**Background**

We supply radio and rigging packs to a large manufacturer of ready-to-sail model racing yachts. Its next boat needs a digital drum winch of standard servo size to haul and ease the sheets. The manufacturer reopens our price every year, so we want common bought parts with more than one source wherever possible.

**Goals**

- Four turns of the drum, taking in at least 280 mm of sheet. The line is up to 1 mm thick and may leave in any direction.
- 28 N of working pull and 84 N at stall, measured at the bare drum on 6 V.
- 400° per second unloaded on 6 V.
- The sheet returns to within 2 mm of where it was set.
- The winch knows its position at switch-on, without a homing run.
- Forcing the drum past its end by hand must not break it.

**Constraints**

- It drops into the boat's servo tray: opening 41 x 20.5 mm, four screws on 49.5 x 9.5 mm, with rubber mounting grommets that need 4.5 mm holes.
- At most 30 mm above the tray's face and 30 mm below it. Above the tray there is 35 mm of clear width.
- At most 70 g.
- Four AA cells feed it 4.8 to 6 V through the receiver, which has three 0.64 mm square pins at 2.54 mm. It may draw 2.5 A at most. The command is a pulse of 1 to 2 ms every 20 ms.
- Spray, sun and salty damp air. It sits clear of the bilge and is not immersed.
- 15,000 a year, at a factory cost of no more than 13 US dollars.
- The maker builds small geared drives. Its mouldings hold hole positions only to about 0.1 mm, and assembly is by hand at one bench, so the work should be turned over as seldom as possible.

# The design

**From sheet to motor**

Four turns must take in 280 mm, so the barrel has to be at least 280/4π = 22.3 mm across. A bigger barrel gives more sheet but needs more torque. I take 25 mm: 314 mm of sheet, and 84 N x 12.5 mm = 1.05 N m at stall. Working pull needs 0.35 N m. The flanges are 31.5 and 30.5 mm, inside the 35 mm of width.

A plain 4.4 mm barrel would take about three turns of 1 mm line side by side. The fourth could climb onto the others, and the climb alone can shift the sheet by 2π x 1 mm = 6 mm. So a spiral groove, 25 mm across at its floor and 0.3 mm deep, keeps the turns apart. Its 4.25 turns at 1.25 mm pitch need 4.25 x 1.25 + 1 = 6.3 mm, and the barrel is 7.1 mm long. The groove runs down from the line hole, so the drum hauls when it turns anticlockwise, seen from above. With the sheet right out, the drum is set on its spline so that the hole is within a quarter turn of where the line leaves.

At 400°/s the drum turns at 67 rpm. A brushed can motor, 17 mm across and 19 mm long, runs at 14,200 rpm on 6 V, gives 7.5 mN m at stall and draws 2.2 A. The ratio is then about 213. With some 0.9 efficiency a mesh, four meshes give 7.5 mN m x 212.5 x 0.66 = 1.05 N m. That is exactly the need, with no margin.

**Four stages in a 20 mm case**

The tray leaves a case of 40.5 x 20.2 mm, about 17.7 mm wide inside at the gears. Three stages would need about 6:1 each. A 60-tooth last wheel is 18 mm across even in module 0.3, so it doesn't fit. Four stages do: 10:46 and 12:48 in module 0.3, 10:35 in 0.4 and 10:33 in 0.5. The last wheel is 17.1 mm over its tips.

Gears 1 and 3 turn separately on one 2 mm pin. Gear 2's pin comes only 0.6 mm from the motor's axis, so it stands on a hood that bridges the motor pinion, and its wheel is cupped over the hood.

Tooth load sets the materials. At stall the third mesh carries 0.35 N m / 7 mm = 50 N on 2 mm of face, a flank stress of about 1,350 MPa between steels. A brass wheel would still see about 1,100 MPa, so the third wheel is hardened 42CrMo4, like the three pinions that run on pins. The second wheel carries 0.112 N m / 7.2 mm = 15.6 N, or about 670 MPa at stall and 385 MPa at work. The cost aim decides here: the first two wheels and the motor pinion are free-cutting brass, with no hardening or grinding. All these gears are turned and hobbed, and each steel pinion is pressed into its wheel.

The output gear joins wheel, 25-tooth spline and a slot in its lower end. Cutting all that from bar takes many set-ups, so it is metal injection moulded in 420 stainless, then tapped and hardened, with its journals ground.

**Holding the shaft against the sheet**

The line can pull at the top of the barrel, 13.8 mm above the middle of the upper bearing. The bearings work about 13.4 mm apart. At stall the line puts 84 x 27.2/13.4 = 170 N on the upper one, and the last mesh can add about 70 N. I use a sealed 6 x 10 x 3 ball bearing there. The lower one sees about 150 N over 5 x 2.6 mm, or 12 MPa, at stall and 4 MPa turning at work. Sintered bronze takes about 20 MPa at rest and 10 MPa turning, so an oiled bush does, and it costs less than a second ball bearing. The shaft's weakest section is the spline's root: 84 N x 11.5 mm on 4.9 mm with a 2.5 mm hole is about 90 MPa in bending.

The pull goes from the tower into the top cover and out through its lugs. A sideways stall pull tips the case with 84 N x 24 mm = 2.0 N m, or 106 N at each end over the 9.5 mm screw spacing. At the root of half a lug, 9 x 3.2 mm, that bends with about 31 MPa, perhaps doubled at the sharp corner. Damp PA6-GF30 breaks at about 100 MPa, so it carries a brief stall; repeated ones belong in the life test.

Each power mesh has 0.08 mm of backlash, used up when the centres close by 0.08/(2 tan 20°) = 0.11 mm. Mouldings true to 0.1 mm would leave nothing for other errors. So top cover and gear deck are moulded in PA6-GF30 by straight pull, and their bearing, pin and motor seats are milled afterwards.

**Remembering four turns**

A counting encoder forgets its turns when the power is off. Common ten-turn potentiometers have 22 mm bodies, wider than the case. I use a 9.5 mm single-turn servo potentiometer under the output, behind 15:27 and 10:32. That is 5.76:1, so 1,440° becomes 250° of its 270°. Both meshes have 6.3 mm centres, which brings the sensor back onto the output's axis.

Play here becomes sheet error. With 0.03 mm of backlash a mesh, the drum loses 0.76° + 2.06° = 2.8°, or 0.6 mm of sheet. The three gears and their housing are moulded in acetal, so centres and teeth swell together, and bores and seats are cut afterwards. The last gear grips the smooth sensor shaft by friction and slips when the drum is forced past the sensor's end.

**Heat, damp and wires**

A stalled motor turns 6 V x 2.2 A = 13 W into heat. An all-plastic case would hold it in, so the middle is an extruded 6063 sleeve, sawn, milled and anodised, with a curved seat 0.2 mm from the can. Its die also forms the screw channels. The other case parts stay plastic for mass. The controller is to cut the drive after 3 s of stall.

The board lies under the motor, whose tabs are soldered into it. The board and its joints are varnished. The three-wire lead leaves through a moulded EPDM grommet that also grips the board's free end. Three thin wires, laid in two folds, reach the sensor. The drum is acetal, stabilised against sunlight and moulded with two slides for its groove.

Bush, ball bearing, most screws and plug are catalogue sizes, which helps in the yearly price talks. Second sources for the motor, the sensor and the long case screws are still to be found.

**One turn-over on the bench**

The sensor gearbox and the motor stand in a nest. The deck goes over them and is screwed down from above. Gears 1 and 2, the output gear and gear 3 follow with grease, then the top cover is pressed onto the pins and nothing is loose. The case is turned over for sleeve, board, bottom cover and four 2 x 32 mm screws, then back for label and drum. One screw frees the drum, which must come off to reach the two mounting screws that it half covers. The board comes out only after its motor tabs are unsoldered.

**Check against the brief**

- Turns and sheet: met, four turns and 314 mm.
- Working pull, 28 N: met, at a third of stall torque.
- Stall pull, 84 N: to be tested. It rests on the 0.66 efficiency, and with 1 mm line on the drum it falls to 81 N.
- Speed: missed. 14,200/212.5 rpm = 401°/s leaves nothing for friction in the gears. The motor needs a faster winding, chosen once the gears' drag is measured; it will draw more than 2.2 A at stall and must stay within 2.5 A. That current grows with the square of the speed, so √(2.5/2.2) allows only some 6% more speed; whether this covers the drag is to be checked. The model that follows doesn't have this motor yet, and that holds up its release.
- Return within 2 mm: to be tested. I estimate 1.6 mm with all bearing play added, and play in the drum's spline adds 0.06 mm x 12.5/2.75 = 0.3 mm, which makes 1.9 mm at the bare drum. The middle of a 1 mm line runs 13 mm out, so the sheet moves 1.9 mm x 13/12.5 = 2.0 mm. That leaves nothing for the sensor's error and the controller's dead band, so the return is missed if all the play adds up. Crush ribs in the drum's socket and closer bearings in the sensor gearbox must win some room first; neither is in the model yet. The test must also show that a slack line stays in its groove.
- Position at switch-on: met, the sensor is absolute.
- Forced past the end: to be tested. The slip torque, about 30 mN m, is an estimate. After a slip the sensor must be centred again.
- Tray: the case clears by 0.25 mm at each end and 0.15 mm at each side, and the lugs match the screws. The lead's rubber nose must go in first, with the case tilted, and nose and rim have to give. To be tested.
- Height and width: met, 25.7 mm of 30 above, 26.5 mm of 30 below, 31.5 mm of 35 wide.
- Mass: about 69 g by estimate, to be weighed. The pieces make 64 g, the wires 4 g, and grease and the board's parts about 1 g, so only 1 g is left.
- Supply: 2.2 A at stall, inside the limit. A reversal at full speed can briefly draw up to twice that, 4.4 A, unless the controller holds it down. So its firmware is first to slow the motor by shorting its terminals, then to raise the drive gradually; it won't wait for rest, as a pulling sheet keeps the shorted motor turning. This costs a moment at each reversal and is to be tested. The plug fits the pins.
- Command pulse: to be tested, once the controller's firmware is written.
- Spray and salt: to be tested. The seams have lips but no gaskets, and the steel gears rely on their grease against rust. Against sun, the top cover's nylon still needs a stabilised grade like the drum's.
- Volume: moulds, extrusion and bar work suit 15,000 a year, but the bench isn't shown to keep up. One shift, about 1,800 hours a year, leaves it 7 minutes a winch, so the assembly must be timed.
- Cost: not costed; prices for parts and bench time must be set against the 13 dollars before release. The brass first wheel, single ball bearing, single-turn sensor and catalogue parts serve it.

The weak spots are at stall. The ball bearing can see about 240 N, above the roughly 200 N static rating usual for its size. The last mesh reaches about 1,500 MPa, the brass second wheel is past comfort, and the centre pin presses on its nylon seat in the cover with about 50 MPa. Before release the shaft needs a ball bearing with a higher static rating, the second wheel hardened steel, and the pin a longer or metal-lined seat, and the last mesh's stress must be set against its steels' limits. Repeated stalls then need a life test, with the faster motor, whose stall torque is up to 6% higher too. There is no brake, so gear friction and motor current hold the sheet. Once a stall has cut the drive, only friction is left and the sheet may run out, so the firmware must keep a lower holding current.

design.py (build123d, millimetres) builds the pieces and their assembly, and ends with product, the parts list, where each made piece names the folder of its shop programs. Its other words: bodies: what moves as one, the first standing still; joins: how the copies of a body hold; joints: a tree, each at 0 in the pose drawn; couples: gears, screws, belts and cables; cables: drawn only; order: each copy with the way it comes from, and how far; show: about six seconds of the product at work; stands: false if it is held, hung or bolted down; mounted: what a wall, door or bench holds; part_of: the larger machine; in_place: wound, tied or threaded where it sits; carries: the load of its use; yearly: how many are made in a year; spec: the ratings, loads, sizes and flows of such a product; drives: what moves each axis; tools: tool points with their payload. Part 1 of 2:

FILE: design.py
"""Digital drum winch for a model racing yacht: a standard-size servo whose output makes four turns."""

from collections import namedtuple
from math import acos, cos, degrees, radians, sin, tan

from build123d import *


# ---- Case. Every Z_ is a height above the base.
CASE_L, CASE_W, CASE_R = 40.5, 20.2, 1.3
Z_SLEEVE, Z_DECK, Z_COVER = 3.6, 21.6, 26.5  # the three seams
Z_SHOULDER, Z_HUMP, Z_TOWER = 35.3, 37.3, 39.2
DRAFT, HUMP_DRAFT = 0.6, 2  # the walls lean for the mould
EDGE_R, SMALL_R = 0.35, 0.25
WALL, INSIDE_R = 1.2, 0.3
LEAD_IN = 0.3
LIP_L, LIP_W, LIP_H, LIP_T = 39.1, 18.8, 0.7, 0.8  # locating lip in each seam
LIP_PLAY, COVER_PLAY = 0.2, 0.06  # in the sleeve, and in the top cover, whose lip is milled with the seats
FIT = 0.1  # play where a moulded face locates or runs
SCREW_X, SCREW_Y, SCREW_BOSS_R = 17.85, 7.7, 1.8  # case screws
SCREW_D, SCREW_L, SCREW_HEAD_D, SCREW_HEAD_H, SCREW_PITCH = 2, 32, 3.4, 1.3, 0.6
SCREW_CLEAR, SCREW_PILOT, Z_PILOT_END = 2.2, 1.7, 34.1

# ---- Top cover
LUG_SPAN, LUG_W, LUG_T, LUG_R = 56, 18, 3.2, 0.7
LUG_PITCH_X, LUG_PITCH_Y, LUG_HOLE, LUG_SLOT = 49.5, 9.5, 4.5, 2.7  # standard-size servo tray, holes for rubber grommets
RIB_W, RIB_H, RIB_TIP_X = 1.5, 2.7, 27.2
HUMP_R, HUMP_FOOT_X, HUMP_SLOPE = 9.5, -16.8, 44
TOWER_D, TOWER_HOLE = 12.8, 6.5
LABEL_X, LABEL_L, LABEL_W, LABEL_R, LABEL_T, LABEL_GAP, LABEL_DEPTH = -8.4, 10.2, 16, 0.9, 0.2, 0.15, 0.4
GROOVE_X, GROOVE_W, GROOVE_DEPTH, GROOVE_ARC_R = -1.3, 1.1, 0.3, 2.3
PIN_BOSS_D, Z_PIN_SEAT_END = 4.2, 36.4
BEARING_BOSS_D, BEARING_RELIEF_D, BEARING_RELIEF = 12.4, 8.4, 0.2

# ---- Bottom cover and sleeve
RELIEF_X, RELIEF_Y, RELIEF_H = 14.8, 5.2, 1.5  # corner reliefs for the screw heads
BOTTOM_FLOOR = 1.1
SLEEVE_L, SLEEVE_W, SLEEVE_R, SLEEVE_EDGE, SLEEVE_H = 40.3, 20, 1.2, 0.15, Z_DECK - Z_SLEEVE
SEAT_D, SEAT_WALL, SEAT_GAP, CHANNEL_RIB, CHANNEL_RIB_Y, PROFILE_R = 17.4, 1.1, 10.8, 0.9, 7, 0.4

# ---- Gear train, 212.5 to 1
Gear = namedtuple("Gear", "module teeth shift backlash angle", defaults=[20])
SHIFT, PINION_PLAY, WHEEL_PLAY = 0.4, 0.02, 0.06  # each mesh bears centres that are 0.07 off
MOTOR_PINION, WHEEL_1 = Gear(0.3, 10, SHIFT, PINION_PLAY), Gear(0.3, 46, -SHIFT, WHEEL_PLAY)
PINION_1, WHEEL_2 = Gear(0.3, 12, SHIFT, PINION_PLAY), Gear(0.3, 48, -SHIFT, WHEEL_PLAY)
PINION_2, WHEEL_3 = Gear(0.4, 10, SHIFT, PINION_PLAY), Gear(0.4, 35, -SHIFT, WHEEL_PLAY)
PINION_3, OUTPUT_WHEEL = Gear(0.5, 10, SHIFT, PINION_PLAY), Gear(0.5, 33, -SHIFT, WHEEL_PLAY)
SPLINE = Gear(0.22, 25, -0.1, 0.02, 30)  # 25-tooth servo spline, 5.9 across
# ---- Feedback train, 5.76 to 1: the sensor turns 250 of its 270 degrees
# Lost motion at the drum is 2.8 degrees from backlash, and 7.4 (1.6 mm of sheet) with the play of every bearing added.
FEEDBACK_PLAY = 0.03  # the whole backlash of a mesh, taken off the wheel
SPINDLE_PINION, IDLER_WHEEL = Gear(0.3, 15, 0.2, 0), Gear(0.3, 27, -0.2, FEEDBACK_PLAY)
IDLER_PINION, SENSOR_WHEEL = Gear(0.3, 10, 0.35, 0), Gear(0.3, 32, -0.35, FEEDBACK_PLAY)


def centres(pinion, wheel):
    return pinion.module * (pinion.teeth + wheel.teeth) / 2


def tip_d(gear):
    return gear.module * (gear.teeth + 2 + 2 * gear.shift)


def root_d(gear):
    return gear.module * (gear.teeth - 2.5 + 2 * gear.shift)


OUTPUT_X = 10.25
CENTRE_X = OUTPUT_X - centres(PINION_3, OUTPUT_WHEEL)
SECOND_X = CENTRE_X - centres(PINION_2, WHEEL_3)
MOTOR_X = CENTRE_X - centres(MOTOR_PINION, WHEEL_1)
TRAVEL = 4 * 360
END_PLAY, FLOAT = 0.05, 0.2  # under each gear, and between the top one and the cover
GEAR_ROOM, GEAR_EDGE = 0.25, 0.15
PRESS, SEAT_PRESS, RUN, PUSH = 0.03, 0.06, 0.03, 0.01  # tight in a reamed bore and in a milled seat; play to run and to push on
STEEL_PRESS, PIN_PRESS = 0.02, 0.02  # tight between two hardened and ground faces, and round a pin in glass-filled nylon
PIN_D, CENTRE_PIN_L, SECOND_PIN_L, Z_CENTRE_PIN, Z_SECOND_PIN = 2, 13, 9, 23.3, 27.3
PIN_SEAT_D = PIN_D - PIN_PRESS  # the pins are pressed into the deck, and the cover onto them
Z_MOTOR_PINION, MOTOR_PINION_H, MOTOR_PINION_BORE = 23.9, 2.5, 1.45
Z_WHEEL_1, WHEEL_1_H, PINION_1_H, SPIGOT_1_D = 24.95, 1.3, 2.3, 3
Z_WHEEL_2, WHEEL_2_H, PINION_2_H, SPIGOT_2_D, SPIGOT_2_H = 26.6, 1.8, 3.9, 3, 1.9
CUP_D, CUP_DEPTH, CUP_WALL, CUP_HUB_D = 7.4, 2.45, 0.9, 5.6  # wheel 2 is cupped over the hood
WHEEL_3_H, PINION_3_H, SPIGOT_3_D = 2, 3.75, 4
LAND_D, LAND_H = 3, 0.2  # gear 3 stands on gear 1 with a plain land, not with its teeth
Z_PINION_1 = Z_WHEEL_1 + WHEEL_1_H
Z_PINION_2 = Z_WHEEL_2 + CUP_DEPTH + SPIGOT_2_H
Z_WHEEL_3 = Z_PINION_1 + PINION_1_H + END_PLAY + LAND_H + PINION_3_H
PIN_BOSSES = [(CENTRE_X, Z_WHEEL_3 + WHEEL_3_H + FLOAT), (SECOND_X, Z_PINION_2 + PINION_2_H + FLOAT)]  # in the cover: x and lower face
PIN_SEATS = [(CENTRE_X, Z_CENTRE_PIN, Z_WHEEL_1 - END_PLAY), (SECOND_X, Z_SECOND_PIN, Z_WHEEL_2 + CUP_DEPTH - END_PLAY)]  # in the deck: x, floor and mouth

# ---- Output gear and its bearings
BUSH_ID, BUSH_OD, BUSH_H, Z_BUSH = 5, 8, 4, 20.7  # sintered bush, ISO 2795
BEARING_ID, BEARING_OD, BEARING_H, BEARING_SPLIT_D, BEARING_EDGE, Z_BEARING = 6, 10, 3, 7.3, 0.1, 35.2  # MR106
SHAFT_D, Z_SHAFT, Z_OUTPUT_WHEEL, OUTPUT_WHEEL_H = 6.6, 21.7, 28.9, 3.2
SPLINE_H, Z_SPLINE_END, SPLINE_PLAY = 4, 43, 0.03
DRIVE_SLOT_W, DRIVE_SLOT_DEPTH, CORE_D, CORE_DEPTH = 1.5, 1.5, 2.2, 11.5
DRUM_SCREW_D, DRUM_SCREW_L, DRUM_SCREW_PITCH, DRUM_TAP_DEPTH, DRUM_DRILL_DEPTH = 2.5, 6, 0.45, 5.4, 6.4
DRUM_SCREW_HEAD, DRUM_SCREW_KEY = (4.7, 1.4), 1.5  # ISO 7380

# ---- Gear deck
Z_MOTOR = 22.4  # the floor's underside
Z_FLOOR = Z_MOTOR + WALL
HOOD_D, HOOD_ROOM_D, Z_HOOD_ROOF = 6.8, 4.3, 26.7  # bridges the motor pinion and carries the second pin
BUSH_BOSS_D, PILOT_BORE = 10.2, 6  # the bore under the bush centres the feedback gearbox
POST_D = 3.6

# ---- Drum
DRUM_TURN = 61  # where the line hole points
Z_DRUM_TOP, TOP_FLANGE_D, TOP_FLANGE_T, TOP_FLANGE_R = 52.2, 31.5, 1.5, 1
Z_LOW_FLANGE, LOW_FLANGE_D, LOW_FLANGE_T, FLANGE_R = 41.6, 30.5, 1.1, 0.45
BARREL_D, Z_BARREL_LOW, Z_BARREL_HIGH = 25, 43.4, 50.5  # across the floor of the spiral groove
SPIRAL_TURNS, SPIRAL_PITCH, SPIRAL_DEPTH, SPIRAL_R = 4.25, 1.25, 0.3, 0.53  # keeps four turns of 1 mm line side by side
DRUM_CUP_D, DRUM_FLOOR_D, Z_DRUM_FLOOR = 23.1, 22.8, 43.2
LINE_HOLE, Z_LINE_HOLE = 1.3, 49.5
Z_HUB, HUB_D, HUB_ROOT_D, HUB_WEB, HUB_HOLE = 39.6, 9.4, 9.8, 0.9, 2.7
WASHER_ID, WASHER_OD, WASHER_T = 2.7, 5, 0.5  # ISO 7092

# ---- Feedback gearbox, about the output axis
IDLER_ANGLE = 141
IDLER_X, IDLER_Y = (centres(SPINDLE_PINION, IDLER_WHEEL) * f(radians(IDLER_ANGLE)) for f in (cos, sin))
CLOSE, SNUG = 0.02, 0.04  # play in the gearbox's machined bearings, and tight in its seats
CRUSH_R, CRUSH = 0.3, 0.04  # crush ribs, and how far each is drawn into the face that it grips
Z_SENSOR, Z_LID, LID_T, BOX_WALL, BOX_OPENING = 12.7, 18.7, 1.1, 1, 1.5  # the wall is open round the idler
BOX_OUTLINE = [(-7, 8.45, 4), (-7, -8.45, 3.7), (4.6, -8.45, 2), (8.45, -3.2, 2), (8.45, 3.2, 2), (4.6, 8.45, 2)]  # x, y, radius
BOX_MOUNTS, LID_SCREW_AT, LID_PEG_AT = [(3.3, 6.4), (-3.3, -6.4)], (6.6, -2.5), (6.6, 2.5)
BOX_SCREW_D, BOX_SCREW_CLEAR, BOX_SCREW_PILOT, BOX_BOSS_D, BOX_MOUNT_L, LID_SCREW_L = 1.7, 1.9, 1.35, 3.4, 10, 7
BOX_SCREW_HEAD, BOX_SCREW_POINT = (3.2, 1.4), 0.8 * BOX_SCREW_D
PEG_D, PEG_H, PEG_PLAY, COLLAR_H = 1.3, 1.5, 0.04, 0.8
POCKET_H, POCKET_WALL, POCKET_RIB_PITCH = 3, 0.85, 6.6  # four crush ribs keep the sensor from turning
HOOK_W, HOOK_GAP, BARB, BARB_L, BARB_SLOPE = 2.6, 0.8, 0.45, 1.3, 25  # two hooks draw it against the floor
IDLER_PIN_D, IDLER_PIN_L, IDLER_BOSS_D, Z_IDLER_PIN = 1.2, 7, 2.8, 13.2
Z_IDLER, Z_LOW_MESH, Z_HIGH_MESH, SMALL_GEAR_H = 14.6, 14.8, 16.9, 1.5
SENSOR_GEAR_H, SENSOR_GEAR_WEB, SENSOR_GEAR_CUP = 1.8, 1.2, 4.6
SPINDLE_D, SPINDLE_HUB_H, SPINDLE_HOLE, BLADE_W, BLADE_RIB_PITCH = 3.8, 2.6, 4.2, 3.4, 2.6
SENSOR_W, SENSOR_H, SENSOR_R, SENSOR_NECK_D, SENSOR_NECK_H, SENSOR_SHAFT_D, SENSOR_SHAFT_L = 9.5, 4.5, 0.6, 4, 2.4, 2, 5.8
SPINDLE_BORE_H = Z_SENSOR + SENSOR_SHAFT_L + END_PLAY - Z_HIGH_MESH
BARB_TOP = CRUSH - SENSOR_H + FIT / 2 * tan(radians(BARB_SLOPE))
BARB_TIP = BARB_TOP - BARB * tan(radians(BARB_SLOPE))
SENSOR_TAG_X, SENSOR_TAG_PITCH, SENSOR_TAG_L, TAG_W, TAG_T = 3.8, 2.4, 1.2, 1.2, 0.3

# ---- Motor and board
MOTOR_D, MOTOR_L, MOTOR_CAP_D, MOTOR_CAP_L, MOTOR_SHAFT_D, MOTOR_R = 17, 19, 16.4, 1.5, 1.5, 0.6
MOTOR_BOSS_D, MOTOR_BOSS_H, MOTOR_TAIL_D, MOTOR_TAIL_H, MOTOR_TAB_L = 5, 1, 4, 0.8, 1.3
MOTOR_SEAT_D = MOTOR_BOSS_D + PUSH  # milled in the deck; it sets the centres of the first mesh
MOTOR_SCREW_Y, MOTOR_SCREW_D, MOTOR_SCREW_L, MOTOR_SCREW_CLEAR, MOTOR_TAP_DEPTH = 5.6, 1.6, 3, 1.8, 2.6
MOTOR_SCREW_HEAD, MOTOR_SCREW_PITCH = (3.2, 1.3), 0.35  # ISO 7045
BOARD_L, BOARD_W, BOARD_T, BOARD_GAP = 36.6, 16.6, 0.8, 0.3
Z_BOARD, LEDGE_GAP = Z_MOTOR - MOTOR_L - BOARD_T, 0.25  # the motor carries one end of the board, and the grommet's jaws the other
MOTOR_TAB_Y, TAB_HOLE, WIRE_HOLE, PAD_PITCH, LEAD_PAD_X, SENSOR_PAD_X = 5.5, 1.4, 0.9, 2.2, 13.4, 2.6
BOARD_NOTCH_X, BOARD_NOTCH_W, BOARD_NOTCH_R = 17.2, 7, 0.5  # for the grommet's jaws

# ---- Lead
WIRE_D, Z_LEAD = 1.25, 7
SENSOR_WIRE_D, SENSOR_WIRE_PITCH, Z_SENSOR_WIRE = 0.6, 0.65, 6.2
FOLD_R, FOLD_Y = 2.5, 4.7  # the sensor's wires lie in two folds, 37 long, so that they are soldered with the board beside the case
NOSE_END_X, NOSE_ROOT_W, NOSE_ROOT_H, NOSE_END_W, NOSE_END_H, GROMMET_R = 25, 6.2, 4.8, 5.4, 2.8, 0.5
NOTCH_W, NOTCH_H, GROMMET_RIM = 6, 5.2, 0.9
SQUEEZE_W, SQUEEZE_H, GRIP_D = 0.4, 0.6, 1.1  # the grommet is squeezed in its notch and grips each wire
JAW_X, JAW_L, JAW_H, JAW_GAP = 15.6, 2.9, 4.1, 0.6  # its jaws grip the board's end and stand on the bottom cover
PLUG_L, PLUG_W, PLUG_T, PLUG_PITCH = 13.5, 7.8, 2.6, 2.54  # JR servo plug
PLUG_GRIP_L, PLUG_GRIP_STEP, PLUG_KEY, PLUG_MOUTH, PLUG_FRONT = 4.5, 0.15, 0.4, 1.3, 0.8
LATCH_X, LATCH_WINDOW, LATCH_L, LATCH_W = 2.6, 1.5, 2.6, 0.9
CONTACT_W, CONTACT_L, CONTACT_PIN = 1.7, 10, 0.64  # takes a 0.64 square pin
PLUG_AT, PLUG_LEAN = (36, -7.5, 13), (25, 13, 4)  # heading, pitch, roll
BAND_AT, BAND_HEADING, BAND_L, BAND_H, BAND_W, BAND_T = (55, 8.5, 6.3), 38, 14, 8.2, 1.8, 1
# The folded lead: x, y, z of its middle wire, and the bearing and rise of the side on which the signal wire lies.
LEAD_WAY = [
    (29.5, 1, 7.7, 90, -15), (35.5, 3.9, 7.5, 110, -25), (45.1, 8.7, 4.9, 115, -10), (52, 10.8, 4.7, 125, 0),
    (69.3, 25.6, 2.6, 125, 0), (78.9, 31.3, 1.8, 120, 0), (83, 29.4, 3.8, 120, 0), (76.4, 18.2, 12.1, 120, 0),
    (71.5, 14, 13, 120, 0), (64.5, 12, 11.5, 120, 0), (56.1, 9.1, 8.8, 125, 0), (47.5, 5.5, 6, 120, 0),
    (36.7, -2.3, 10.1, 115, 0), (33.1, -3.7, 7.6, 115, 0), (33, -3.3, 2.9, 115, 0), (36.1, -1.9, 0.9, 115, 0),
    (43.2, 1.4, 3, 120, 0), (57.4, 11.6, 3.1, 125, 0), (67.7, 17.2, 1.1, 120, 0), (75.3, 20.1, 1.8, 120, 0),
    (77.9, 19.7, 5.2, 120, 0), (71.3, 12.4, 11.4, 120, 0), (66, 11.9, 8.5, 120, 0), (58.4, 9.9, 5.3, 125, 0),
    (46.2, -0.7, 4.6, 120, 0), (38.9, -5.1, 1.8, 120, 0), (33, -7.2, 1, 120, 0), (28.8, -7.6, 4.5, 120, 0),
    (28.9, -6.2, 9.1, 120, 0), (33.8, -1.8, 11.7, 120, 0), (41.6, 2.8, 11, 120, 0), (52.9, 12.3, 7.9, 125, 0),
    (63.7, 21.2, 5.6, 120, 10), (68.5, 19, 5.6, 80, 40), (70.9, 13.6, 5.1, 30, 70), (68.7, 8.8, 4.3, -40, 65),
    (62.7, 6.1, 4.6, -60, 30), (58.6, 5.8, 5.3, -60, 5),
]

ON = (Align.CENTER, Align.CENTER, Align.MIN)
UNDER = (Align.CENTER, Align.CENTER, Align.MAX)


# ---- Sketches that several pieces share

def level(z):
    return Plane.XY.offset(z)


def screw_places():
    return GridLocations(2 * SCREW_X, 2 * SCREW_Y, 2, 2)


def teeth(gear, z=0, grow=0):
    """Involute outline at height z, with a tooth on +x; grow widens it all round for a socket."""
    pitch_r, angle = gear.module * gear.teeth / 2, radians(gear.angle)
    base_r, root_r, tip_r = pitch_r * cos(angle), root_d(gear) / 2 + grow, tip_d(gear) / 2 + grow
    thickness = gear.module * (radians(90) + 2 * gear.shift * tan(angle)) - gear.backlash + 2 * grow

    def half_angle(r):
        roll = acos(min(base_r / r, 1))
        return degrees(thickness / (2 * pitch_r) + tan(angle) - angle - tan(roll) + roll)

    def point(r, turn):
        return r * cos(radians(turn)), r * sin(radians(turn))

    flank = [root_r + (tip_r - root_r) * k / 5 for k in range(6)]
    step = 360 / gear.teeth
    rising = [point(r, -half_angle(r)) for r in flank]
    falling = [point(r, half_angle(r)) for r in reversed(flank)]
    with BuildLine() as tooth:
        Spline(rising)
        ThreePointArc(rising[-1], point(tip_r, 0), falling[0])
        Spline(falling)
        ThreePointArc(falling[-1], point(root_r, step / 2), point(root_r, step - half_angle(root_r)))
    with BuildSketch(level(z)) as outline:
        make_face([edge.rotate(Axis.Z, k * step) for k in range(gear.teeth) for edge in tooth.edges()])
    return outline.sketch


def rounded_outline(corners, plane):
    """A closed outline through corners (u, v, radius)."""
    with BuildSketch(plane) as outline:
        Polygon(*[c[:2] for c in corners], align=None)
        for u, v, radius in corners:
            if radius:
                fillet(outline.vertices().sort_by_distance((u, v, 0))[0], radius)
    return outline.sketch


def room(length, width, z, corner_r=SCREW_BOSS_R, root_r=PROFILE_R):
    """The inside of a case part at height z, with a boss left round each case screw."""
    with BuildSketch(level(z)) as inside:
        Rectangle(length, width)
        with GridLocations(2 * (SCREW_X + corner_r), 2 * (SCREW_Y + corner_r), 2, 2):
            RectangleRounded(4 * corner_r, 4 * corner_r, corner_r, mode=Mode.SUBTRACT)
        if root_r:
            fillet([v for v in inside.vertices() if max(abs(v.X) - length / 2, abs(v.Y) - width / 2) > -END_PLAY], root_r)
    return inside.sketch


def lip_room(z):
    return room(LIP_L - 2 * LIP_T, LIP_W - 2 * LIP_T, z)


def drafted(sketch, high, end_r=0.0):
    """The sketch extruded up or down by high, narrowing by the draft; end_r rounds its far end."""
    with BuildPart() as prism:
        extrude(sketch, abs(high), dir=(0, 0, high))
        walls = [face for face in prism.faces() if abs(face.normal_at().Z) < 0.5]
        draft(walls, Plane(sketch.face().center(), z_dir=(0, 0, high)), DRAFT)
        if end_r:
            fillet(prism.edges().group_by(Axis.Z)[-1 if high > 0 else 0], end_r)
    return prism.part


def hump(inset):
    """The raised field of the top cover, round at the drum's end and sloped at the other; inset gives the room under it."""
    foot, high = Z_SHOULDER - Z_COVER - inset, Z_HUMP - Z_SHOULDER
    foot_x = HUMP_FOOT_X + inset * tan(radians(HUMP_SLOPE / 2))
    with BuildPart() as field:
        with BuildSketch(level(foot)):
            with BuildLine():
                r = HUMP_R - inset
                Polyline((OUTPUT_X, r), (foot_x - 1, r), (foot_x - 1, -r), (OUTPUT_X, -r))
                ThreePointArc((OUTPUT_X, -r), (OUTPUT_X + r, 0), (OUTPUT_X, r))
            make_face()
        extrude(amount=high, taper=HUMP_DRAFT)
        split(bisect_by=Plane((foot_x, 0, foot), z_dir=(sin(radians(HUMP_SLOPE)), 0, -cos(radians(HUMP_SLOPE)))))
        crown, ramp = field.faces().sort_by(Axis.Z)[-1], field.faces().sort_by(Axis.X)[0]
        fillet([*crown.edges(), *ramp.edges().group_by(Axis.Z)[1]], SMALL_R)
    return field.part


# ---- Case

def make_top_cover():
    """Origin: the middle of the seam face."""
    shoulder, top, tower = Z_SHOULDER - Z_COVER, Z_HUMP - Z_COVER, Z_TOWER - Z_COVER
    bearing, seat_r = Z_BEARING - Z_COVER, (BEARING_OD - SEAT_PRESS) / 2
    with BuildPart() as cover:
        with BuildSketch():
            RectangleRounded(CASE_L, CASE_W, CASE_R)
        extrude(amount=shoulder, taper=DRAFT)
        fillet(cover.edges().group_by(Axis.Z)[-1], EDGE_R)
        add(hump(0))
        with BuildSketch(level(top)):  # output tower
            with Locations((OUTPUT_X, 0)):
                Circle(TOWER_D / 2)
        extrude(amount=tower - top, taper=HUMP_DRAFT)
        fillet(cover.edges().group_by(Axis.Z)[-1], SMALL_R)

        with BuildSketch(mode=Mode.PRIVATE) as lugs:
            RectangleRounded(LUG_SPAN, LUG_W, LUG_R)
            with GridLocations(LUG_PITCH_X, LUG_PITCH_Y, 2, 2):
                Circle(LUG_HOLE / 2, mode=Mode.SUBTRACT)
            with GridLocations(LUG_SPAN, LUG_PITCH_Y, 2, 2):
                Rectangle(LUG_SPAN - LUG_PITCH_X, LUG_SLOT, mode=Mode.SUBTRACT)
            fillet(lugs.vertices().filter_by_position(Axis.Y, -(LUG_PITCH_Y + LUG_HOLE) / 2, (LUG_PITCH_Y + LUG_HOLE) / 2), EDGE_R)
        add(drafted(lugs.sketch, LUG_T, SMALL_R))
        with BuildSketch(Plane.XZ):  # ribs
            root_x = CASE_L / 2 - WALL / 4
            Polygon((root_x, LUG_T), (RIB_TIP_X, LUG_T), (root_x, LUG_T + RIB_H), align=None)
            mirror(about=Plane.YZ)
        extrude(amount=RIB_W / 2, both=True)

        with BuildSketch(level(top)):  # label recess
            with Locations((LABEL_X, 0)):
                RectangleRounded(LABEL_L + 2 * LABEL_GAP, LABEL_W + 2 * LABEL_GAP, LABEL_R + LABEL_GAP)
        extrude(amount=-LABEL_DEPTH, mode=Mode.SUBTRACT)
        with BuildSketch(level(top)):  # groove across the field, curving round the centre pin
            with Locations((GROOVE_X, 0)):
                Circle(GROOVE_ARC_R + GROOVE_W)
                Rectangle(GROOVE_W, CASE_W)
                Circle(GROOVE_ARC_R, mode=Mode.SUBTRACT)
            with Locations((GROOVE_X - GROOVE_W / 2, 0)):
                Rectangle(CASE_W, CASE_W, align=(Align.MAX, Align.CENTER), mode=Mode.SUBTRACT)
        extrude(amount=-GROOVE_DEPTH, mode=Mode.SUBTRACT)

        with BuildSketch():  # rebate for the deck's lip
            RectangleRounded(LIP_L + COVER_PLAY, LIP_W + COVER_PLAY, CASE_R)
        extrude(amount=LIP_H, mode=Mode.SUBTRACT)
        add(drafted(room(CASE_L - 2 * WALL, CASE_W - 2 * WALL, LIP_H), shoulder - WALL - LIP_H, INSIDE_R), mode=Mode.SUBTRACT)
        add(hump(WALL), mode=Mode.SUBTRACT)
        for x, face in PIN_BOSSES:  # seats of the gear pins
            with Locations(Plane((x, 0, face - Z_COVER), z_dir=(0, 0, -1))):
                Cylinder(PIN_BOSS_D / 2, Z_HUMP - WALL - face, align=UNDER)
                CounterSinkHole(PIN_SEAT_D / 2, PIN_D / 2 + GEAR_EDGE, Z_PIN_SEAT_END - face, 90)
        with Locations((OUTPUT_X, 0, bearing)):  # bearing seat
            Cylinder(BEARING_BOSS_D / 2, top - WALL - bearing, align=ON)
            Cylinder(seat_r, BEARING_H, align=ON, mode=Mode.SUBTRACT)
            Cone(seat_r + LEAD_IN, seat_r, LEAD_IN, align=ON, mode=Mode.SUBTRACT)
            Cylinder(BEARING_RELIEF_D / 2, BEARING_H + BEARING_RELIEF, align=ON, mode=Mode.SUBTRACT)
            Cylinder(TOWER_HOLE / 2, tower - bearing, align=ON, mode=Mode.SUBTRACT)
        with Locations(Plane((0, 0, LIP_H), z_dir=(0, 0, -1))), screw_places():
            CounterSinkHole(SCREW_PILOT / 2, SCREW_CLEAR / 2, Z_PILOT_END - Z_COVER - LIP_H, 90)
    return cover.part


def make_gear_deck():
    """Origin: the middle of the face that sits on the sleeve. Only its edge shows."""
    high, under, floor = Z_COVER - Z_DECK, Z_MOTOR - Z_DECK, Z_FLOOR - Z_DECK
    bush, lid = Z_BUSH - Z_DECK, Z_LID + LID_T - Z_DECK
    boss_top, hood_top = (mouth - Z_DECK for *_, mouth in PIN_SEATS)
    with BuildPart() as deck:
        with BuildSketch():
            RectangleRounded(CASE_L, CASE_W, CASE_R)
        extrude(amount=high, taper=DRAFT)
        with BuildSketch(level(-LIP_H)):  # lips into sleeve and cover
            RectangleRounded(LIP_L, LIP_W, CASE_R)
        extrude(amount=high + 2 * LIP_H)
        chamfer(deck.edges().group_by(Axis.Z)[0] + deck.edges().group_by(Axis.Z)[-1], GEAR_EDGE)
        add(drafted(lip_room(high + LIP_H), floor - high - LIP_H, INSIDE_R), mode=Mode.SUBTRACT)
        extrude(lip_room(-LIP_H), under + LIP_H, mode=Mode.SUBTRACT)

        with BuildSketch(level(floor)):  # hood, open toward wheel 1
            with Locations((SECOND_X, 0)):
                Circle(HOOD_D / 2)
            with Locations((CENTRE_X, 0)):
                Circle(tip_d(WHEEL_1) / 2 + GEAR_ROOM, mode=Mode.SUBTRACT)
        extrude(amount=hood_top - floor, taper=DRAFT)
        with Locations((MOTOR_X, 0, under)):
            Cylinder(MOTOR_SEAT_D / 2, WALL, align=ON, mode=Mode.SUBTRACT)
            Cone(MOTOR_SEAT_D / 2 + LEAD_IN, MOTOR_SEAT_D / 2, LEAD_IN, align=ON, mode=Mode.SUBTRACT)
            Cone(HOOD_ROOM_D / 2 + END_PLAY, HOOD_ROOM_D / 2, Z_HOOD_ROOF - Z_MOTOR, align=ON, mode=Mode.SUBTRACT)
            with GridLocations(0, 2 * MOTOR_SCREW_Y, 1, 2):
                Cylinder(MOTOR_SCREW_CLEAR / 2, WALL, align=ON, mode=Mode.SUBTRACT)
        with Locations((CENTRE_X, 0, floor)):
            Cylinder(PIN_BOSS_D / 2, boss_top - floor, align=ON)
        for x, foot, mouth in PIN_SEATS:
            with Locations((x, 0, mouth - Z_DECK)):
                CounterSinkHole(PIN_SEAT_D / 2, PIN_D / 2 + GEAR_EDGE, mouth - foot, 90)

        mounts = [(OUTPUT_X + x, y) for x, y in BOX_MOUNTS]
        with BuildSketch(level(lid)):  # bar that carries the feedback gearbox
            SlotCenterPoint((OUTPUT_X, 0), mounts[0], POST_D)
        extrude(amount=under - lid)
        with Locations((OUTPUT_X, 0, lid)):  # seat of the bush
            Cylinder(BUSH_BOSS_D / 2, under - lid, align=ON)
        with Locations((OUTPUT_X, 0, floor)):
            Cylinder(BUSH_BOSS_D / 2, bush + BUSH_H - floor, align=ON)
        with Locations((OUTPUT_X, 0, bush + BUSH_H)):
            CounterSinkHole((BUSH_OD - SEAT_PRESS) / 2, BUSH_OD / 2 + LEAD_IN, BUSH_H, 90)
        with Locations(Plane((OUTPUT_X, 0, lid), z_dir=(0, 0, -1))):
            CounterSinkHole(PILOT_BORE / 2, PILOT_BORE / 2 + GEAR_EDGE, bush - lid, 90)
        with Locations(*mounts):
            Hole(BOX_SCREW_CLEAR / 2)
        with screw_places():
            Hole(SCREW_CLEAR / 2)
    return deck.part


def sleeve_section():
    """The extrusion: a curved seat for the motor, and a channel for the screws along each end wall."""
    inner_w = SLEEVE_W - 2 * WALL
    with BuildSketch() as hollow:
        Rectangle(2 * SCREW_X, inner_w)
        with Locations((MOTOR_X, 0)):
            Circle(SEAT_D / 2 + SEAT_WALL, mode=Mode.SUBTRACT)
            Rectangle(SLEEVE_L, SLEEVE_W, align=(Align.MAX, Align.CENTER), mode=Mode.SUBTRACT)
            Circle(SEAT_D / 2)
            Rectangle(SCREW_X + MOTOR_X, SEAT_GAP, align=(Align.MAX, Align.CENTER))
        with Locations((SCREW_X, 0)), GridLocations(0, 2 * inner_w, 1, 2):
            Rectangle(SCREW_CLEAR + 2 * CHANNEL_RIB, 2 * (inner_w - CHANNEL_RIB_Y), mode=Mode.SUBTRACT)
        with GridLocations(2 * SCREW_X, 0, 2, 1):
            SlotOverall(inner_w, SCREW_CLEAR, rotation=90)
        corners = [v for v in hollow.vertices() if abs(v.X) < SCREW_X - 0.1 and abs(abs(v.Y) - SCREW_Y) > 0.1 and abs(v.Y) > 1]
        fillet(corners, PROFILE_R)
    with BuildSketch() as section:
        RectangleRounded(SLEEVE_L, SLEEVE_W, SLEEVE_R)
        add(hollow.sketch, mode=Mode.SUBTRACT)
    return section.sketch


def make_sleeve():
    """Origin: the middle of the lower end."""
    with BuildPart() as sleeve:
        extrude(sleeve_section(), SLEEVE_H, dir=(0, 0, 1))
        chamfer([edge for end in sleeve.faces().filter_by(Plane.XY) for edge in end.outer_wire().edges()], SLEEVE_EDGE)
        with BuildSketch(level(0), level(SLEEVE_H - LIP_H)):  # rebates for the lips
            RectangleRounded(LIP_L + LIP_PLAY, LIP_W + LIP_PLAY, CASE_R)
        extrude(amount=LIP_H, mode=Mode.SUBTRACT)
        with Locations((SLEEVE_L / 2, 0, 0)):  # notch for the grommet
            Box(4 * WALL, NOTCH_W, NOTCH_H, align=ON, mode=Mode.SUBTRACT)
    return sleeve.part


def make_bottom_cover():
    """Origin: the middle of the face that carries the sleeve."""
    base, ledge = -Z_SLEEVE, Z_BOARD - LEDGE_GAP - Z_SLEEVE
    relief_l, relief_w = CASE_L - 2 * RELIEF_X, CASE_W - 2 * RELIEF_Y
    with BuildPart() as cover:
        with BuildSketch():
            RectangleRounded(CASE_L, CASE_W, CASE_R)
        extrude(amount=base, taper=DRAFT)
        fillet(cover.edges().group_by(Axis.Z)[0], SMALL_R)
        with BuildSketch():
            RectangleRounded(LIP_L, LIP_W, CASE_R)
        extrude(amount=LIP_H)
        chamfer(cover.edges().group_by(Axis.Z)[-1], GEAR_EDGE)
        with BuildSketch(level(base)):  # corner reliefs
            with GridLocations(CASE_L, CASE_W, 2, 2):
                RectangleRounded(relief_l, relief_w, SCREW_BOSS_R)
        extrude(amount=RELIEF_H, taper=DRAFT, mode=Mode.SUBTRACT)
        add(drafted(lip_room(LIP_H), ledge - LIP_H), mode=Mode.SUBTRACT)
        with BuildSketch(level(ledge), mode=Mode.PRIVATE) as well:  # room for the parts under the board
            Rectangle(LIP_L - 2 * LIP_T - FIT, LIP_W - 2 * LIP_T - FIT)
            with GridLocations(CASE_L, CASE_W, 2, 2):
                RectangleRounded(relief_l + 2 * BOTTOM_FLOOR, relief_w + 2 * BOTTOM_FLOOR, SCREW_BOSS_R + BOTTOM_FLOOR, mode=Mode.SUBTRACT)
        add(drafted(well.sketch, base + BOTTOM_FLOOR - ledge, INSIDE_R), mode=Mode.SUBTRACT)
        with Locations((LIP_L / 2, 0, 0)):  # the lip gives way to the grommet
            Box(4 * LIP_T, NOTCH_W + 2 * GROMMET_RIM + 2 * FIT, LIP_H, align=ON, mode=Mode.SUBTRACT)
        with screw_places():
            Hole(SCREW_CLEAR / 2)
    return cover.part


def make_label():
    with BuildPart() as label:
        with BuildSketch():
            RectangleRounded(LABEL_L, LABEL_W, LABEL_R)
        extrude(amount=LABEL_T)
    return label.part


def lead_section(x):
    """The way for the flat lead through the grommet: three round wires that run together."""
    with BuildSketch(Plane.YZ.offset(x)) as section:
        with Locations((0, Z_LEAD - Z_SLEEVE)):
            Rectangle(2 * WIRE_D, WIRE_D / 2)
            with GridLocations(WIRE_D, 0, 3, 1):
                Circle(GRIP_D / 2)
    return section.sketch


def make_grommet():
    """Origin: on the sleeve's outer face, at its lower end."""
    lead = Z_LEAD - Z_SLEEVE
    foot = (Align.CENTER, Align.MIN)
    with BuildPart() as grommet:
        with BuildSketch(Plane.YZ):  # neck
            Rectangle(NOTCH_W + SQUEEZE_W, NOTCH_H + SQUEEZE_H, align=foot)
        extrude(amount=-WALL)
        with BuildSketch(Plane.YZ, Plane.YZ.offset(-WALL - GROMMET_RIM)):  # a rim on each side of the wall
            RectangleRounded(NOTCH_W + 2 * GROMMET_RIM, NOTCH_H + GROMMET_RIM, GROMMET_R, align=foot)
        extrude(amount=GROMMET_RIM)
        with BuildSketch(Plane.YZ.offset(GROMMET_RIM)):  # nose
            with Locations((0, FIT)):
                RectangleRounded(NOSE_ROOT_W, NOSE_ROOT_H, GROMMET_R, align=foot)
        with BuildSketch(Plane.YZ.offset(NOSE_END_X - SLEEVE_L / 2)):
            with Locations((0, lead)):
                RectangleRounded(NOSE_END_W, NOSE_END_H, GROMMET_R)
        loft()
        with BuildSketch(Plane.XZ):  # jaws for the board
            with Locations((JAW_X - SLEEVE_L / 2, BOTTOM_FLOOR - Z_SLEEVE)):
                RectangleRounded(JAW_L, JAW_H, GROMMET_R, align=(Align.MIN, Align.MIN))
            with Locations((JAW_X - SLEEVE_L / 2, Z_BOARD + BOARD_T / 2 - Z_SLEEVE)):
                Rectangle(2 * (BOARD_NOTCH_X - JAW_X), JAW_GAP, mode=Mode.SUBTRACT)
                RegularPolygon(JAW_GAP / 2 + LEAD_IN, 4, mode=Mode.SUBTRACT)
        extrude(amount=NOTCH_W / 2, both=True)
        extrude(lead_section(0), NOSE_END_X - SLEEVE_L / 2, both=True, mode=Mode.SUBTRACT)
    return grommet.part


# ---- Drum

def line_groove():
    """The spiral for the line, as a solid to cut away. Its upper end lies in the line hole, on +x."""
    high = SPIRAL_TURNS * SPIRAL_PITCH
    with BuildPart() as groove:
        with BuildLine():
            way = Helix(SPIRAL_PITCH, high, BARREL_D / 2 + SPIRAL_R, center=(0, 0, Z_LINE_HOLE - Z_HUB - high))
        with BuildSketch(Plane(way @ 0, z_dir=way % 0)):
            Circle(SPIRAL_R)
        sweep(is_frenet=True)
    return Rot(0, 0, -360 * SPIRAL_TURNS) * groove.part


def make_drum():
    """Origin: the hub's lower face. The line hole lies on +x."""
    seat, barrel_r = Z_SPLINE_END + HUB_WEB, BARREL_D / 2 + SPIRAL_DEPTH
    half_section = [
        (0, Z_HUB, 0), (HUB_D / 2, Z_HUB, SMALL_R), (HUB_ROOT_D / 2, Z_LOW_FLANGE, FLANGE_R),
        (LOW_FLANGE_D / 2, Z_LOW_FLANGE, FLANGE_R), (LOW_FLANGE_D / 2, Z_LOW_FLANGE + LOW_FLANGE_T, FLANGE_R),
        (barrel_r, Z_BARREL_LOW, SMALL_R), (barrel_r, Z_BARREL_HIGH, SMALL_R),
        (TOP_FLANGE_D / 2, Z_DRUM_TOP - TOP_FLANGE_T, FLANGE_R), (TOP_FLANGE_D / 2, Z_DRUM_TOP, TOP_FLANGE_R),
        (DRUM_CUP_D / 2, Z_DRUM_TOP, EDGE_R), (DRUM_FLOOR_D / 2, Z_DRUM_FLOOR, EDGE_R),
        (HUB_ROOT_D / 2, Z_DRUM_FLOOR, SMALL_R), (HUB_D / 2, seat, SMALL_R), (0, seat, 0),
    ]
    with BuildPart() as drum:
        revolve(rounded_outline([(r, z - Z_HUB, radius) for r, z, radius in half_section], Plane.XZ), Axis.Z)
        extrude(teeth(SPLINE, grow=SPLINE_PLAY), Z_SPLINE_END - Z_HUB, mode=Mode.SUBTRACT)
        Cone(tip_d(SPLINE) / 2 + LEAD_IN / 2, root_d(SPLINE) / 2 - LEAD_IN / 2, LEAD_IN + END_PLAY, align=ON, mode=Mode.SUBTRACT)
        Hole(HUB_HOLE / 2)
        with BuildSketch(Plane.YZ):
            with Locations((0, Z_LINE_HOLE - Z_HUB)):
                Circle(LINE_HOLE / 2)
        extrude(amount=LOW_FLANGE_D / 2, mode=Mode.SUBTRACT)
        add(line_groove(), clean=False, mode=Mode.SUBTRACT)
    return drum.part


# ---- Gear train

def wheel(gear, high, bore):
    with BuildPart() as disc:
        extrude(teeth(gear), high)
        with Locations((0, 0, high)):
            CounterSinkHole(bore / 2, bore / 2 + GEAR_EDGE, high, 90)
    return disc.part


def pinion(gear, high, spigot_d, spigot_h, land_h=0.0):
    """Origin: the shoulder that the wheel is pressed against. The spigot points down."""
    with BuildPart() as blank:
        Cylinder(spigot_d / 2, spigot_h, align=UNDER)
        chamfer(blank.edges().group_by(Axis.Z)[0], GEAR_EDGE)
        extrude(teeth(gear), high)
        if land_h:
            Cylinder(LAND_D / 2, high + land_h, align=ON)
        Hole((PIN_D + RUN) / 2)
    return blank.part


def make_motor_pinion():
    return wheel(MOTOR_PINION, MOTOR_PINION_H, MOTOR_PINION_BORE)


def make_wheel_1():
    return wheel(WHEEL_1, WHEEL_1_H, SPIGOT_1_D)


def make_wheel_2():
    hub_top = CUP_DEPTH + SPIGOT_2_H
    with BuildPart() as cup:
        extrude(teeth(WHEEL_2), WHEEL_2_H)
        Cylinder(CUP_D / 2 + CUP_WALL, CUP_DEPTH + CUP_WALL, align=ON)
        Cylinder(CUP_HUB_D / 2, hub_top, align=ON)
        Cylinder(CUP_D / 2, CUP_DEPTH, align=ON, mode=Mode.SUBTRACT)
        with Locations((0, 0, hub_top)):
            CounterSinkHole(SPIGOT_2_D / 2, SPIGOT_2_D / 2 + GEAR_EDGE, hub_top, 90)
    return cup.part


def make_wheel_3():
    """Hardened steel: at stall a tooth carries 50 N, with 1350 MPa on its flank."""
    return wheel(WHEEL_3, WHEEL_3_H, SPIGOT_3_D)


def make_pinion_1():
    return pinion(PINION_1, PINION_1_H, SPIGOT_1_D + PRESS, WHEEL_1_H)


def make_pinion_2():
    return pinion(PINION_2, PINION_2_H, SPIGOT_2_D + PRESS, SPIGOT_2_H)


def make_pinion_3():
    return pinion(PINION_3, PINION_3_H, SPIGOT_3_D + STEEL_PRESS, WHEEL_3_H, LAND_H)


def make_output_gear():
    """Origin: the slotted lower end. A winch's output gear has no stop pin."""
    shoulder, foot, bearing, end = (z - Z_SHAFT for z in (Z_BUSH + BUSH_H + END_PLAY, Z_OUTPUT_WHEEL, Z_BEARING - FLOAT, Z_SPLINE_END))
    with BuildPart() as shaft:
        Cylinder((BUSH_ID - RUN) / 2, shoulder, align=ON)
        chamfer(shaft.edges().group_by(Axis.Z)[0], LEAD_IN)
        for start, stop in ((foot, shoulder), (foot + OUTPUT_WHEEL_H, bearing)):  # a hub on each side of the wheel
            with BuildSketch(level(start)):
                Circle(SHAFT_D / 2)
            extrude(amount=stop - start, taper=DRAFT)
        extrude(teeth(OUTPUT_WHEEL, foot), OUTPUT_WHEEL_H)
        with Locations((0, 0, bearing)):
            Cylinder((BEARING_ID - PUSH) / 2, end - SPLINE_H - bearing, align=ON)
        extrude(teeth(SPLINE, end - SPLINE_H), SPLINE_H)
        Box(BUSH_OD, DRIVE_SLOT_W, DRIVE_SLOT_DEPTH, align=ON, mode=Mode.SUBTRACT)
        with Locations((0, 0, end)):
            Cylinder(DRUM_SCREW_D / 2, DRUM_TAP_DEPTH, align=UNDER, mode=Mode.SUBTRACT)
            Cylinder((DRUM_SCREW_D - DRUM_SCREW_PITCH) / 2, DRUM_DRILL_DEPTH, align=UNDER, mode=Mode.SUBTRACT)
        with BuildSketch():  # cored for an even wall
            Circle(CORE_D / 2)
        extrude(amount=CORE_DEPTH, taper=DRAFT, mode=Mode.SUBTRACT)
    return shaft.part


# ---- Feedback gearbox

def make_spindle_pinion():
    """It runs on the end of the sensor's shaft, in the plane of its teeth. Four crush ribs wedge its blade in the output gear's slot."""
    top, half = Z_SHAFT + DRIVE_SLOT_DEPTH - FLOAT - Z_HIGH_MESH, DRIVE_SLOT_W / 2
    with BuildPart() as spindle:
        extrude(teeth(SPINDLE_PINION), SMALL_GEAR_H)
        with Locations((0, 0, SMALL_GEAR_H)):
            Cylinder(SPINDLE_D / 2, SPINDLE_HUB_H - SMALL_GEAR_H, align=ON)
        with BuildSketch(level(SPINDLE_HUB_H)):  # blade
            Rectangle(BLADE_W, DRIVE_SLOT_W - FIT)
            with GridLocations(BLADE_RIB_PITCH, 2 * (half + CRUSH - CRUSH_R), 2, 2):
                Circle(CRUSH_R)
        extrude(amount=top - SPINDLE_HUB_H)
        with BuildSketch(Plane.YZ):  # lead-in
            with Locations((0, top)), GridLocations(2 * (half + FIT), 0, 2, 1):
                RegularPolygon(LEAD_IN + FIT, 4)
        extrude(amount=BLADE_W, both=True, mode=Mode.SUBTRACT)
        with Locations(Plane(Plane.XY.origin, z_dir=(0, 0, -1))):
            CounterSinkHole((SENSOR_SHAFT_D + CLOSE) / 2, SENSOR_SHAFT_D / 2 + GEAR_EDGE, SPINDLE_BORE_H, 90)
    return spindle.part


def make_idler_gear():
    step = Z_HIGH_MESH - Z_IDLER
    with BuildPart() as idler:
        extrude(teeth(IDLER_PINION), step)
        extrude(teeth(IDLER_WHEEL, step), SMALL_GEAR_H)
        Hole((IDLER_PIN_D + CLOSE) / 2)
    return idler.part


def make_sensor_gear():
    """Its thin web grips the sensor's smooth shaft with about 30 mN m, and slips before a tooth yields if the drum is forced past the track's end."""
    bore = SENSOR_SHAFT_D - PRESS
    with BuildPart() as gear:
        extrude(teeth(SENSOR_WHEEL), SENSOR_GEAR_H)
        with Locations((0, 0, SENSOR_GEAR_WEB)):
            CounterSinkHole(bore / 2, bore / 2 + GEAR_EDGE, SENSOR_GEAR_WEB, 90)
            Cylinder(SENSOR_GEAR_CUP / 2, SENSOR_GEAR_H, align=ON, mode=Mode.SUBTRACT)
    return gear.part


def hook_windows():
    """Where the mould reaches through the floor to the barbs."""
    return GridLocations(0, SENSOR_W + FIT - BARB - LEAD_IN, 1, 2)


def make_feedback_housing():
    """Origin: on the output axis, in the face that the sensor is pushed against.
    It is of acetal like the gears, so that heat and damp change centres and teeth alike."""
    high, pocket, boss = Z_LID - Z_SENSOR, SENSOR_W + FIT, Z_IDLER - END_PLAY - Z_SENSOR
    outline = rounded_outline(BOX_OUTLINE, Plane.XY)
    with BuildPart() as housing:
        extrude(outline, WALL, dir=(0, 0, 1))
        with BuildSketch(level(WALL), mode=Mode.PRIVATE) as wall:
            add(outline)
            offset(amount=-BOX_WALL, mode=Mode.SUBTRACT)
            with Locations((-BOX_OPENING, -BOX_OPENING)):
                Rectangle(CASE_W, CASE_W, align=(Align.MAX, Align.MIN), mode=Mode.SUBTRACT)
            with Locations(*BOX_MOUNTS, LID_SCREW_AT, LID_PEG_AT):
                Circle(BOX_BOSS_D / 2)
        add(drafted(wall.sketch, high - WALL))
        with BuildSketch():  # pocket for the sensor
            RectangleRounded(pocket + 2 * POCKET_WALL, pocket + 2 * POCKET_WALL, SENSOR_R + POCKET_WALL)
            RectangleRounded(pocket, pocket, SENSOR_R, mode=Mode.SUBTRACT)
        extrude(amount=-POCKET_H)
        chamfer(housing.faces().sort_by(Axis.Z)[0].inner_wires()[0].edges(), SMALL_R)
        with GridLocations(SENSOR_W + 2 * (CRUSH_R - CRUSH), POCKET_RIB_PITCH, 2, 2):  # crush ribs, with pointed ends
            rib_h = POCKET_H - SMALL_R - 2 * CRUSH_R
            Cylinder(CRUSH_R, rib_h, align=UNDER)
            with Locations((0, 0, -rib_h)):
                Cone(CRUSH_R / 2, CRUSH_R, 2 * CRUSH_R, align=UNDER)
        Box(HOOK_W + 2 * HOOK_GAP, 2 * SENSOR_W, POCKET_H, align=UNDER, mode=Mode.SUBTRACT)
        with BuildSketch(Plane.YZ):  # hooks
            face, end = pocket / 2, BARB_TOP - BARB_L
            Polygon((face, 0), (face, BARB_TOP), (face - BARB, BARB_TIP), (face - BARB, BARB_TIP - SMALL_R), (face + GEAR_EDGE, end),
                    (face + POCKET_WALL, end), (face + POCKET_WALL, 0), align=None)
            mirror(about=Plane.YZ)
        extrude(amount=HOOK_W / 2, both=True)
        with hook_windows():
            Box(HOOK_W, BARB + LEAD_IN, WALL, align=ON, mode=Mode.SUBTRACT)
        with Locations(Plane(Plane.XY.origin, z_dir=(0, 0, -1))):
            CounterSinkHole((SENSOR_NECK_D - SNUG) / 2, SENSOR_NECK_D / 2 + GEAR_EDGE, WALL, 90)
        with Locations((IDLER_X, IDLER_Y, boss)):
            Cylinder(IDLER_BOSS_D / 2, boss, align=UNDER)
            CounterSinkHole((IDLER_PIN_D - SNUG) / 2, IDLER_PIN_D / 2 + FIT, Z_IDLER - END_PLAY - Z_IDLER_PIN, 90)
        with Locations((0, 0, high)):
            with Locations(*BOX_MOUNTS, LID_SCREW_AT):
                CounterSinkHole(BOX_SCREW_PILOT / 2, BOX_SCREW_CLEAR / 2, high, 90)
            with Locations(LID_PEG_AT):
                CounterSinkHole((PEG_D + PEG_PLAY) / 2, BOX_SCREW_CLEAR / 2, high, 90)
    return housing.part


def make_feedback_lid():
    """The idler's pin and a peg place it on the housing, and its collar centres both in the deck."""
    with BuildPart() as lid:
        extrude(rounded_outline(BOX_OUTLINE, Plane.XY), LID_T)
        with Locations(LID_PEG_AT):
            Cylinder(PEG_D / 2, PEG_H, align=UNDER)
        chamfer(lid.edges().group_by(Axis.Z)[0], SMALL_R)
        Cylinder((PILOT_BORE - CLOSE) / 2, LID_T + COLLAR_H, align=ON)
        chamfer(lid.edges().group_by(Axis.Z)[-1], GEAR_EDGE)
        Hole(SPINDLE_HOLE / 2)
        with Locations(Plane((IDLER_X, IDLER_Y, 0), z_dir=(0, 0, -1))):
            CounterSinkHole((IDLER_PIN_D - SNUG) / 2, IDLER_PIN_D / 2 + GEAR_EDGE, LID_T, 90)
        with Locations(*BOX_MOUNTS, LID_SCREW_AT):
            Hole(BOX_SCREW_CLEAR / 2)
    return lid.part


# ---- Board

MOTOR_PADS = [(MOTOR_X, side * MOTOR_TAB_Y) for side in (1, -1)]
LEAD_PADS = [(LEAD_PAD_X, side * PAD_PITCH) for side in (1, 0, -1)]  # signal, supply, ground
SENSOR_PADS = [(SENSOR_PAD_X, side * PAD_PITCH) for side in (1, 0, -1)]  # reference, wiper, ground


def board_outline():
    with BuildSketch() as outline:
        add(room(BOARD_L, BOARD_W, 0, SCREW_BOSS_R + BOARD_GAP, 0))
        with Locations((MOTOR_X, 0)):
            Circle(MOTOR_TAIL_D / 2 + BOARD_GAP, mode=Mode.SUBTRACT)
        with Locations((BOARD_NOTCH_X, 0)):
            RectangleRounded(JAW_L, BOARD_NOTCH_W, BOARD_NOTCH_R, align=(Align.MIN, Align.CENTER), mode=Mode.SUBTRACT)
    return outline.sketch


def make_board():
    with BuildPart() as board:
        extrude(board_outline(), BOARD_T)
        with Locations(*MOTOR_PADS):
            Hole(TAB_HOLE / 2)
        with Locations(*LEAD_PADS, *SENSOR_PADS):
            Hole(WIRE_HOLE / 2)
    return board.part


# ---- Bought parts

def make_motor():
    """Origin: the front face."""
    with BuildPart() as can:
        Cylinder(MOTOR_D / 2, MOTOR_L - MOTOR_CAP_L, align=UNDER)
        fillet(can.edges().group_by(Axis.Z)[-1], MOTOR_R)
        Cylinder(MOTOR_BOSS_D / 2, MOTOR_BOSS_H, align=ON)
        Cylinder((MOTOR_SHAFT_D + RUN) / 2, 2 * MOTOR_TAP_DEPTH, mode=Mode.SUBTRACT)
        with GridLocations(0, 2 * MOTOR_SCREW_Y, 1, 2):
            Cylinder(MOTOR_SCREW_D / 2, MOTOR_TAP_DEPTH, align=UNDER, mode=Mode.SUBTRACT)
        with Locations((0, 0, -MOTOR_L)):
            Cylinder(MOTOR_CAP_D / 2, MOTOR_CAP_L, align=ON)
            Cylinder(MOTOR_TAIL_D / 2, MOTOR_TAIL_H, align=UNDER)
            with GridLocations(0, 2 * MOTOR_TAB_Y, 1, 2):
                Box(TAG_W, TAG_T, MOTOR_TAB_L, align=UNDER)
    return can.part


def rod(diameter, length):
    with BuildPart() as pin:
        Cylinder(diameter / 2, length, align=ON)
        chamfer(pin.edges().filter_by(GeomType.CIRCLE), diameter / 10)
    return pin.part

def ring(bore, outside, high, edge=0.0):
    with BuildPart() as tube:
        Cylinder(outside / 2, high, align=ON)
        Hole(bore / 2)
        if edge:
            chamfer(tube.edges().filter_by(GeomType.CIRCLE), edge)
    return tube.part


def make_motor_shaft():
    return rod(MOTOR_SHAFT_D, Z_MOTOR_PINION + MOTOR_PINION_H - Z_MOTOR + MOTOR_TAP_DEPTH - END_PLAY)


def make_sensor():
    """Origin: the face round the neck."""
    with BuildPart() as body:
        with BuildSketch():
            RectangleRounded(SENSOR_W, SENSOR_W, SENSOR_R)
        extrude(amount=-SENSOR_H)
        Cylinder(SENSOR_NECK_D / 2, SENSOR_NECK_H, align=ON)
        with Locations((0, 0, -SENSOR_H / 2)):
            Cylinder((SENSOR_SHAFT_D + CLOSE) / 2, SENSOR_H / 2 + SENSOR_NECK_H, align=ON, mode=Mode.SUBTRACT)
        with Locations((SENSOR_TAG_X, 0, -SENSOR_H)), GridLocations(0, SENSOR_TAG_PITCH, 1, 3):
            Box(TAG_T, TAG_W, SENSOR_TAG_L, align=UNDER)
    return body.part


def make_sensor_shaft():
    return rod(SENSOR_SHAFT_D, SENSOR_SHAFT_L + SENSOR_H / 2 - END_PLAY)


def screw(diameter, length, head_d, head_h, point=0.0, socket=0.0):
    """Origin: under the head. A cross recess, or a hexagon socket of that size; point is the length of a tapping screw's tip."""
    with BuildPart() as part:
        Cylinder(head_d / 2, head_h, align=ON)
        fillet(part.edges().group_by(Axis.Z)[-1], head_h * (0.8 if socket else 0.55))
        tip = point or diameter / 8
        Cylinder(diameter / 2, length - tip, align=UNDER)
        with Locations((0, 0, -length)):
            Cone(diameter * (0.1 if point else 0.375), diameter / 2, tip, align=ON)
        with BuildSketch(level(head_h)):
            if socket:
                RegularPolygon(socket / 2, 6, major_radius=False)
            else:
                Rectangle(diameter * 0.9, diameter / 5)
                Rectangle(diameter / 5, diameter * 0.9)
        extrude(amount=-0.65 * head_h, mode=Mode.SUBTRACT)
    return part.part


def make_plug_housing():
    """Origin: the middle of the mouth; the wires come in at +x."""
    front = (Align.MIN, Align.CENTER, Align.CENTER)
    with BuildPart() as plug:
        Box(PLUG_L, PLUG_W, PLUG_T, align=front)
        chamfer(plug.edges().filter_by(Axis.X).group_by(Axis.Z)[0], PLUG_KEY)  # the bevels key the plug
        with Locations((PLUG_L - PLUG_GRIP_L, 0, 0)):
            Box(PLUG_GRIP_L, PLUG_W + 2 * PLUG_GRIP_STEP, PLUG_T, align=front)
        with GridLocations(0, PLUG_PITCH, 1, 3):
            Box(PLUG_FRONT, PLUG_MOUTH, PLUG_MOUTH, align=front, mode=Mode.SUBTRACT)
            with Locations((PLUG_FRONT, 0, 0)):
                Box(PLUG_L, CONTACT_W, CONTACT_W, align=front, mode=Mode.SUBTRACT)
        with BuildSketch():  # windows with the latch tongues
            with GridLocations(0, PLUG_PITCH, 1, 3):
                with Locations((LATCH_X, 0)):
                    Rectangle(LATCH_WINDOW + LATCH_L, CONTACT_W, align=front[:2])
                with Locations((LATCH_X + LATCH_WINDOW, 0)):
                    Rectangle(LATCH_L, LATCH_W, align=front[:2], mode=Mode.SUBTRACT)
        extrude(amount=PLUG_T, mode=Mode.SUBTRACT)
    return plug.part


def make_plug_contact():
    front = (Align.MIN, Align.CENTER, Align.CENTER)
    with BuildPart() as contact:
        Box(CONTACT_L, CONTACT_W, CONTACT_W, align=front)
        Box(CONTACT_L * 0.6, CONTACT_PIN, CONTACT_PIN, align=front, mode=Mode.SUBTRACT)
    return contact.part


def make_band():
    """Two turns of a rubber band round the folded lead."""
    with BuildPart() as band:
        with BuildSketch() as loop:
            SlotOverall(BAND_L + BAND_T, BAND_H + BAND_T)
            SlotOverall(BAND_L - BAND_T, BAND_H - BAND_T, mode=Mode.SUBTRACT)
        for side in (1, -1):
            with BuildPart() as turn:
                extrude(loop.sketch, side * BAND_W)
                fillet(turn.edges().filter_by(Plane.XY), BAND_T / 3)
    return band.part


# ---- Placing

def mesh_turn(driver, turn, driven, bearing):
    """The angle at which driven meshes with driver, which stands at turn; bearing points from driver to driven."""
    return bearing + 180 + (180 - (turn - bearing) * driver.teeth) / driven.teeth


def upright(x, y, z, turn=0):
    return Location((x, y, z), (0, 0, turn))


def upside_down(x, y, z, turn=0):
    return upright(x, y, z, turn) * Rot(180, 0, 0)


IDLER_TURN = mesh_turn(SPINDLE_PINION, DRUM_TURN, IDLER_WHEEL, IDLER_ANGLE)
PLUG = Pos(PLUG_AT) * Rot(0, 0, PLUG_LEAN[0]) * Rot(0, PLUG_LEAN[1], 0) * Rot(PLUG_LEAN[2], 0, 0)


def waypoint(place, direction):
    return ["case", [round(v, 2) for v in place], [round(v, 3) for v in Vector(direction).normalized()]]


def lead_wire(side):
    """One wire of the lead, from its pad through the grommet and the folds to its contact; side is 1, 0 or -1."""
    pad_x, pad_y = LEAD_PADS[1 - side]
    rear, contact = ((PLUG * Pos(x, -side * PLUG_PITCH, 0)).position for x in (PLUG_L, PLUG_FRONT + CONTACT_L))
    inward = (contact - rear).normalized()
    way = [waypoint((pad_x, pad_y, Z_BOARD + BOARD_T), (0.3, 0, 1))]
    way += [waypoint((x, side * WIRE_D, Z_LEAD), (1, 0, 0)) for x in (SLEEVE_L / 2 - WALL - GROMMET_RIM, NOSE_END_X)]
    middle = [Vector(NOSE_END_X, 0, Z_LEAD), *(Vector(row[:3]) for row in LEAD_WAY), (PLUG * Pos(PLUG_L, 0, 0)).position]
    for before, here, after, (*_, bearing, rise) in zip(middle, middle[1:], middle[2:], LEAD_WAY):
        back, ahead = here - before, after - here
        along = (back.normalized() * ahead.length + ahead.normalized() * back.length).normalized()
        across = Vector(cos(radians(rise)), 0, sin(radians(rise))).rotate(Axis.Z, bearing)
        way.append(waypoint(here + (across - along * across.dot(along)).normalized() * side * WIRE_D, along))
    return way + [waypoint(rear, inward), waypoint(contact, inward)]
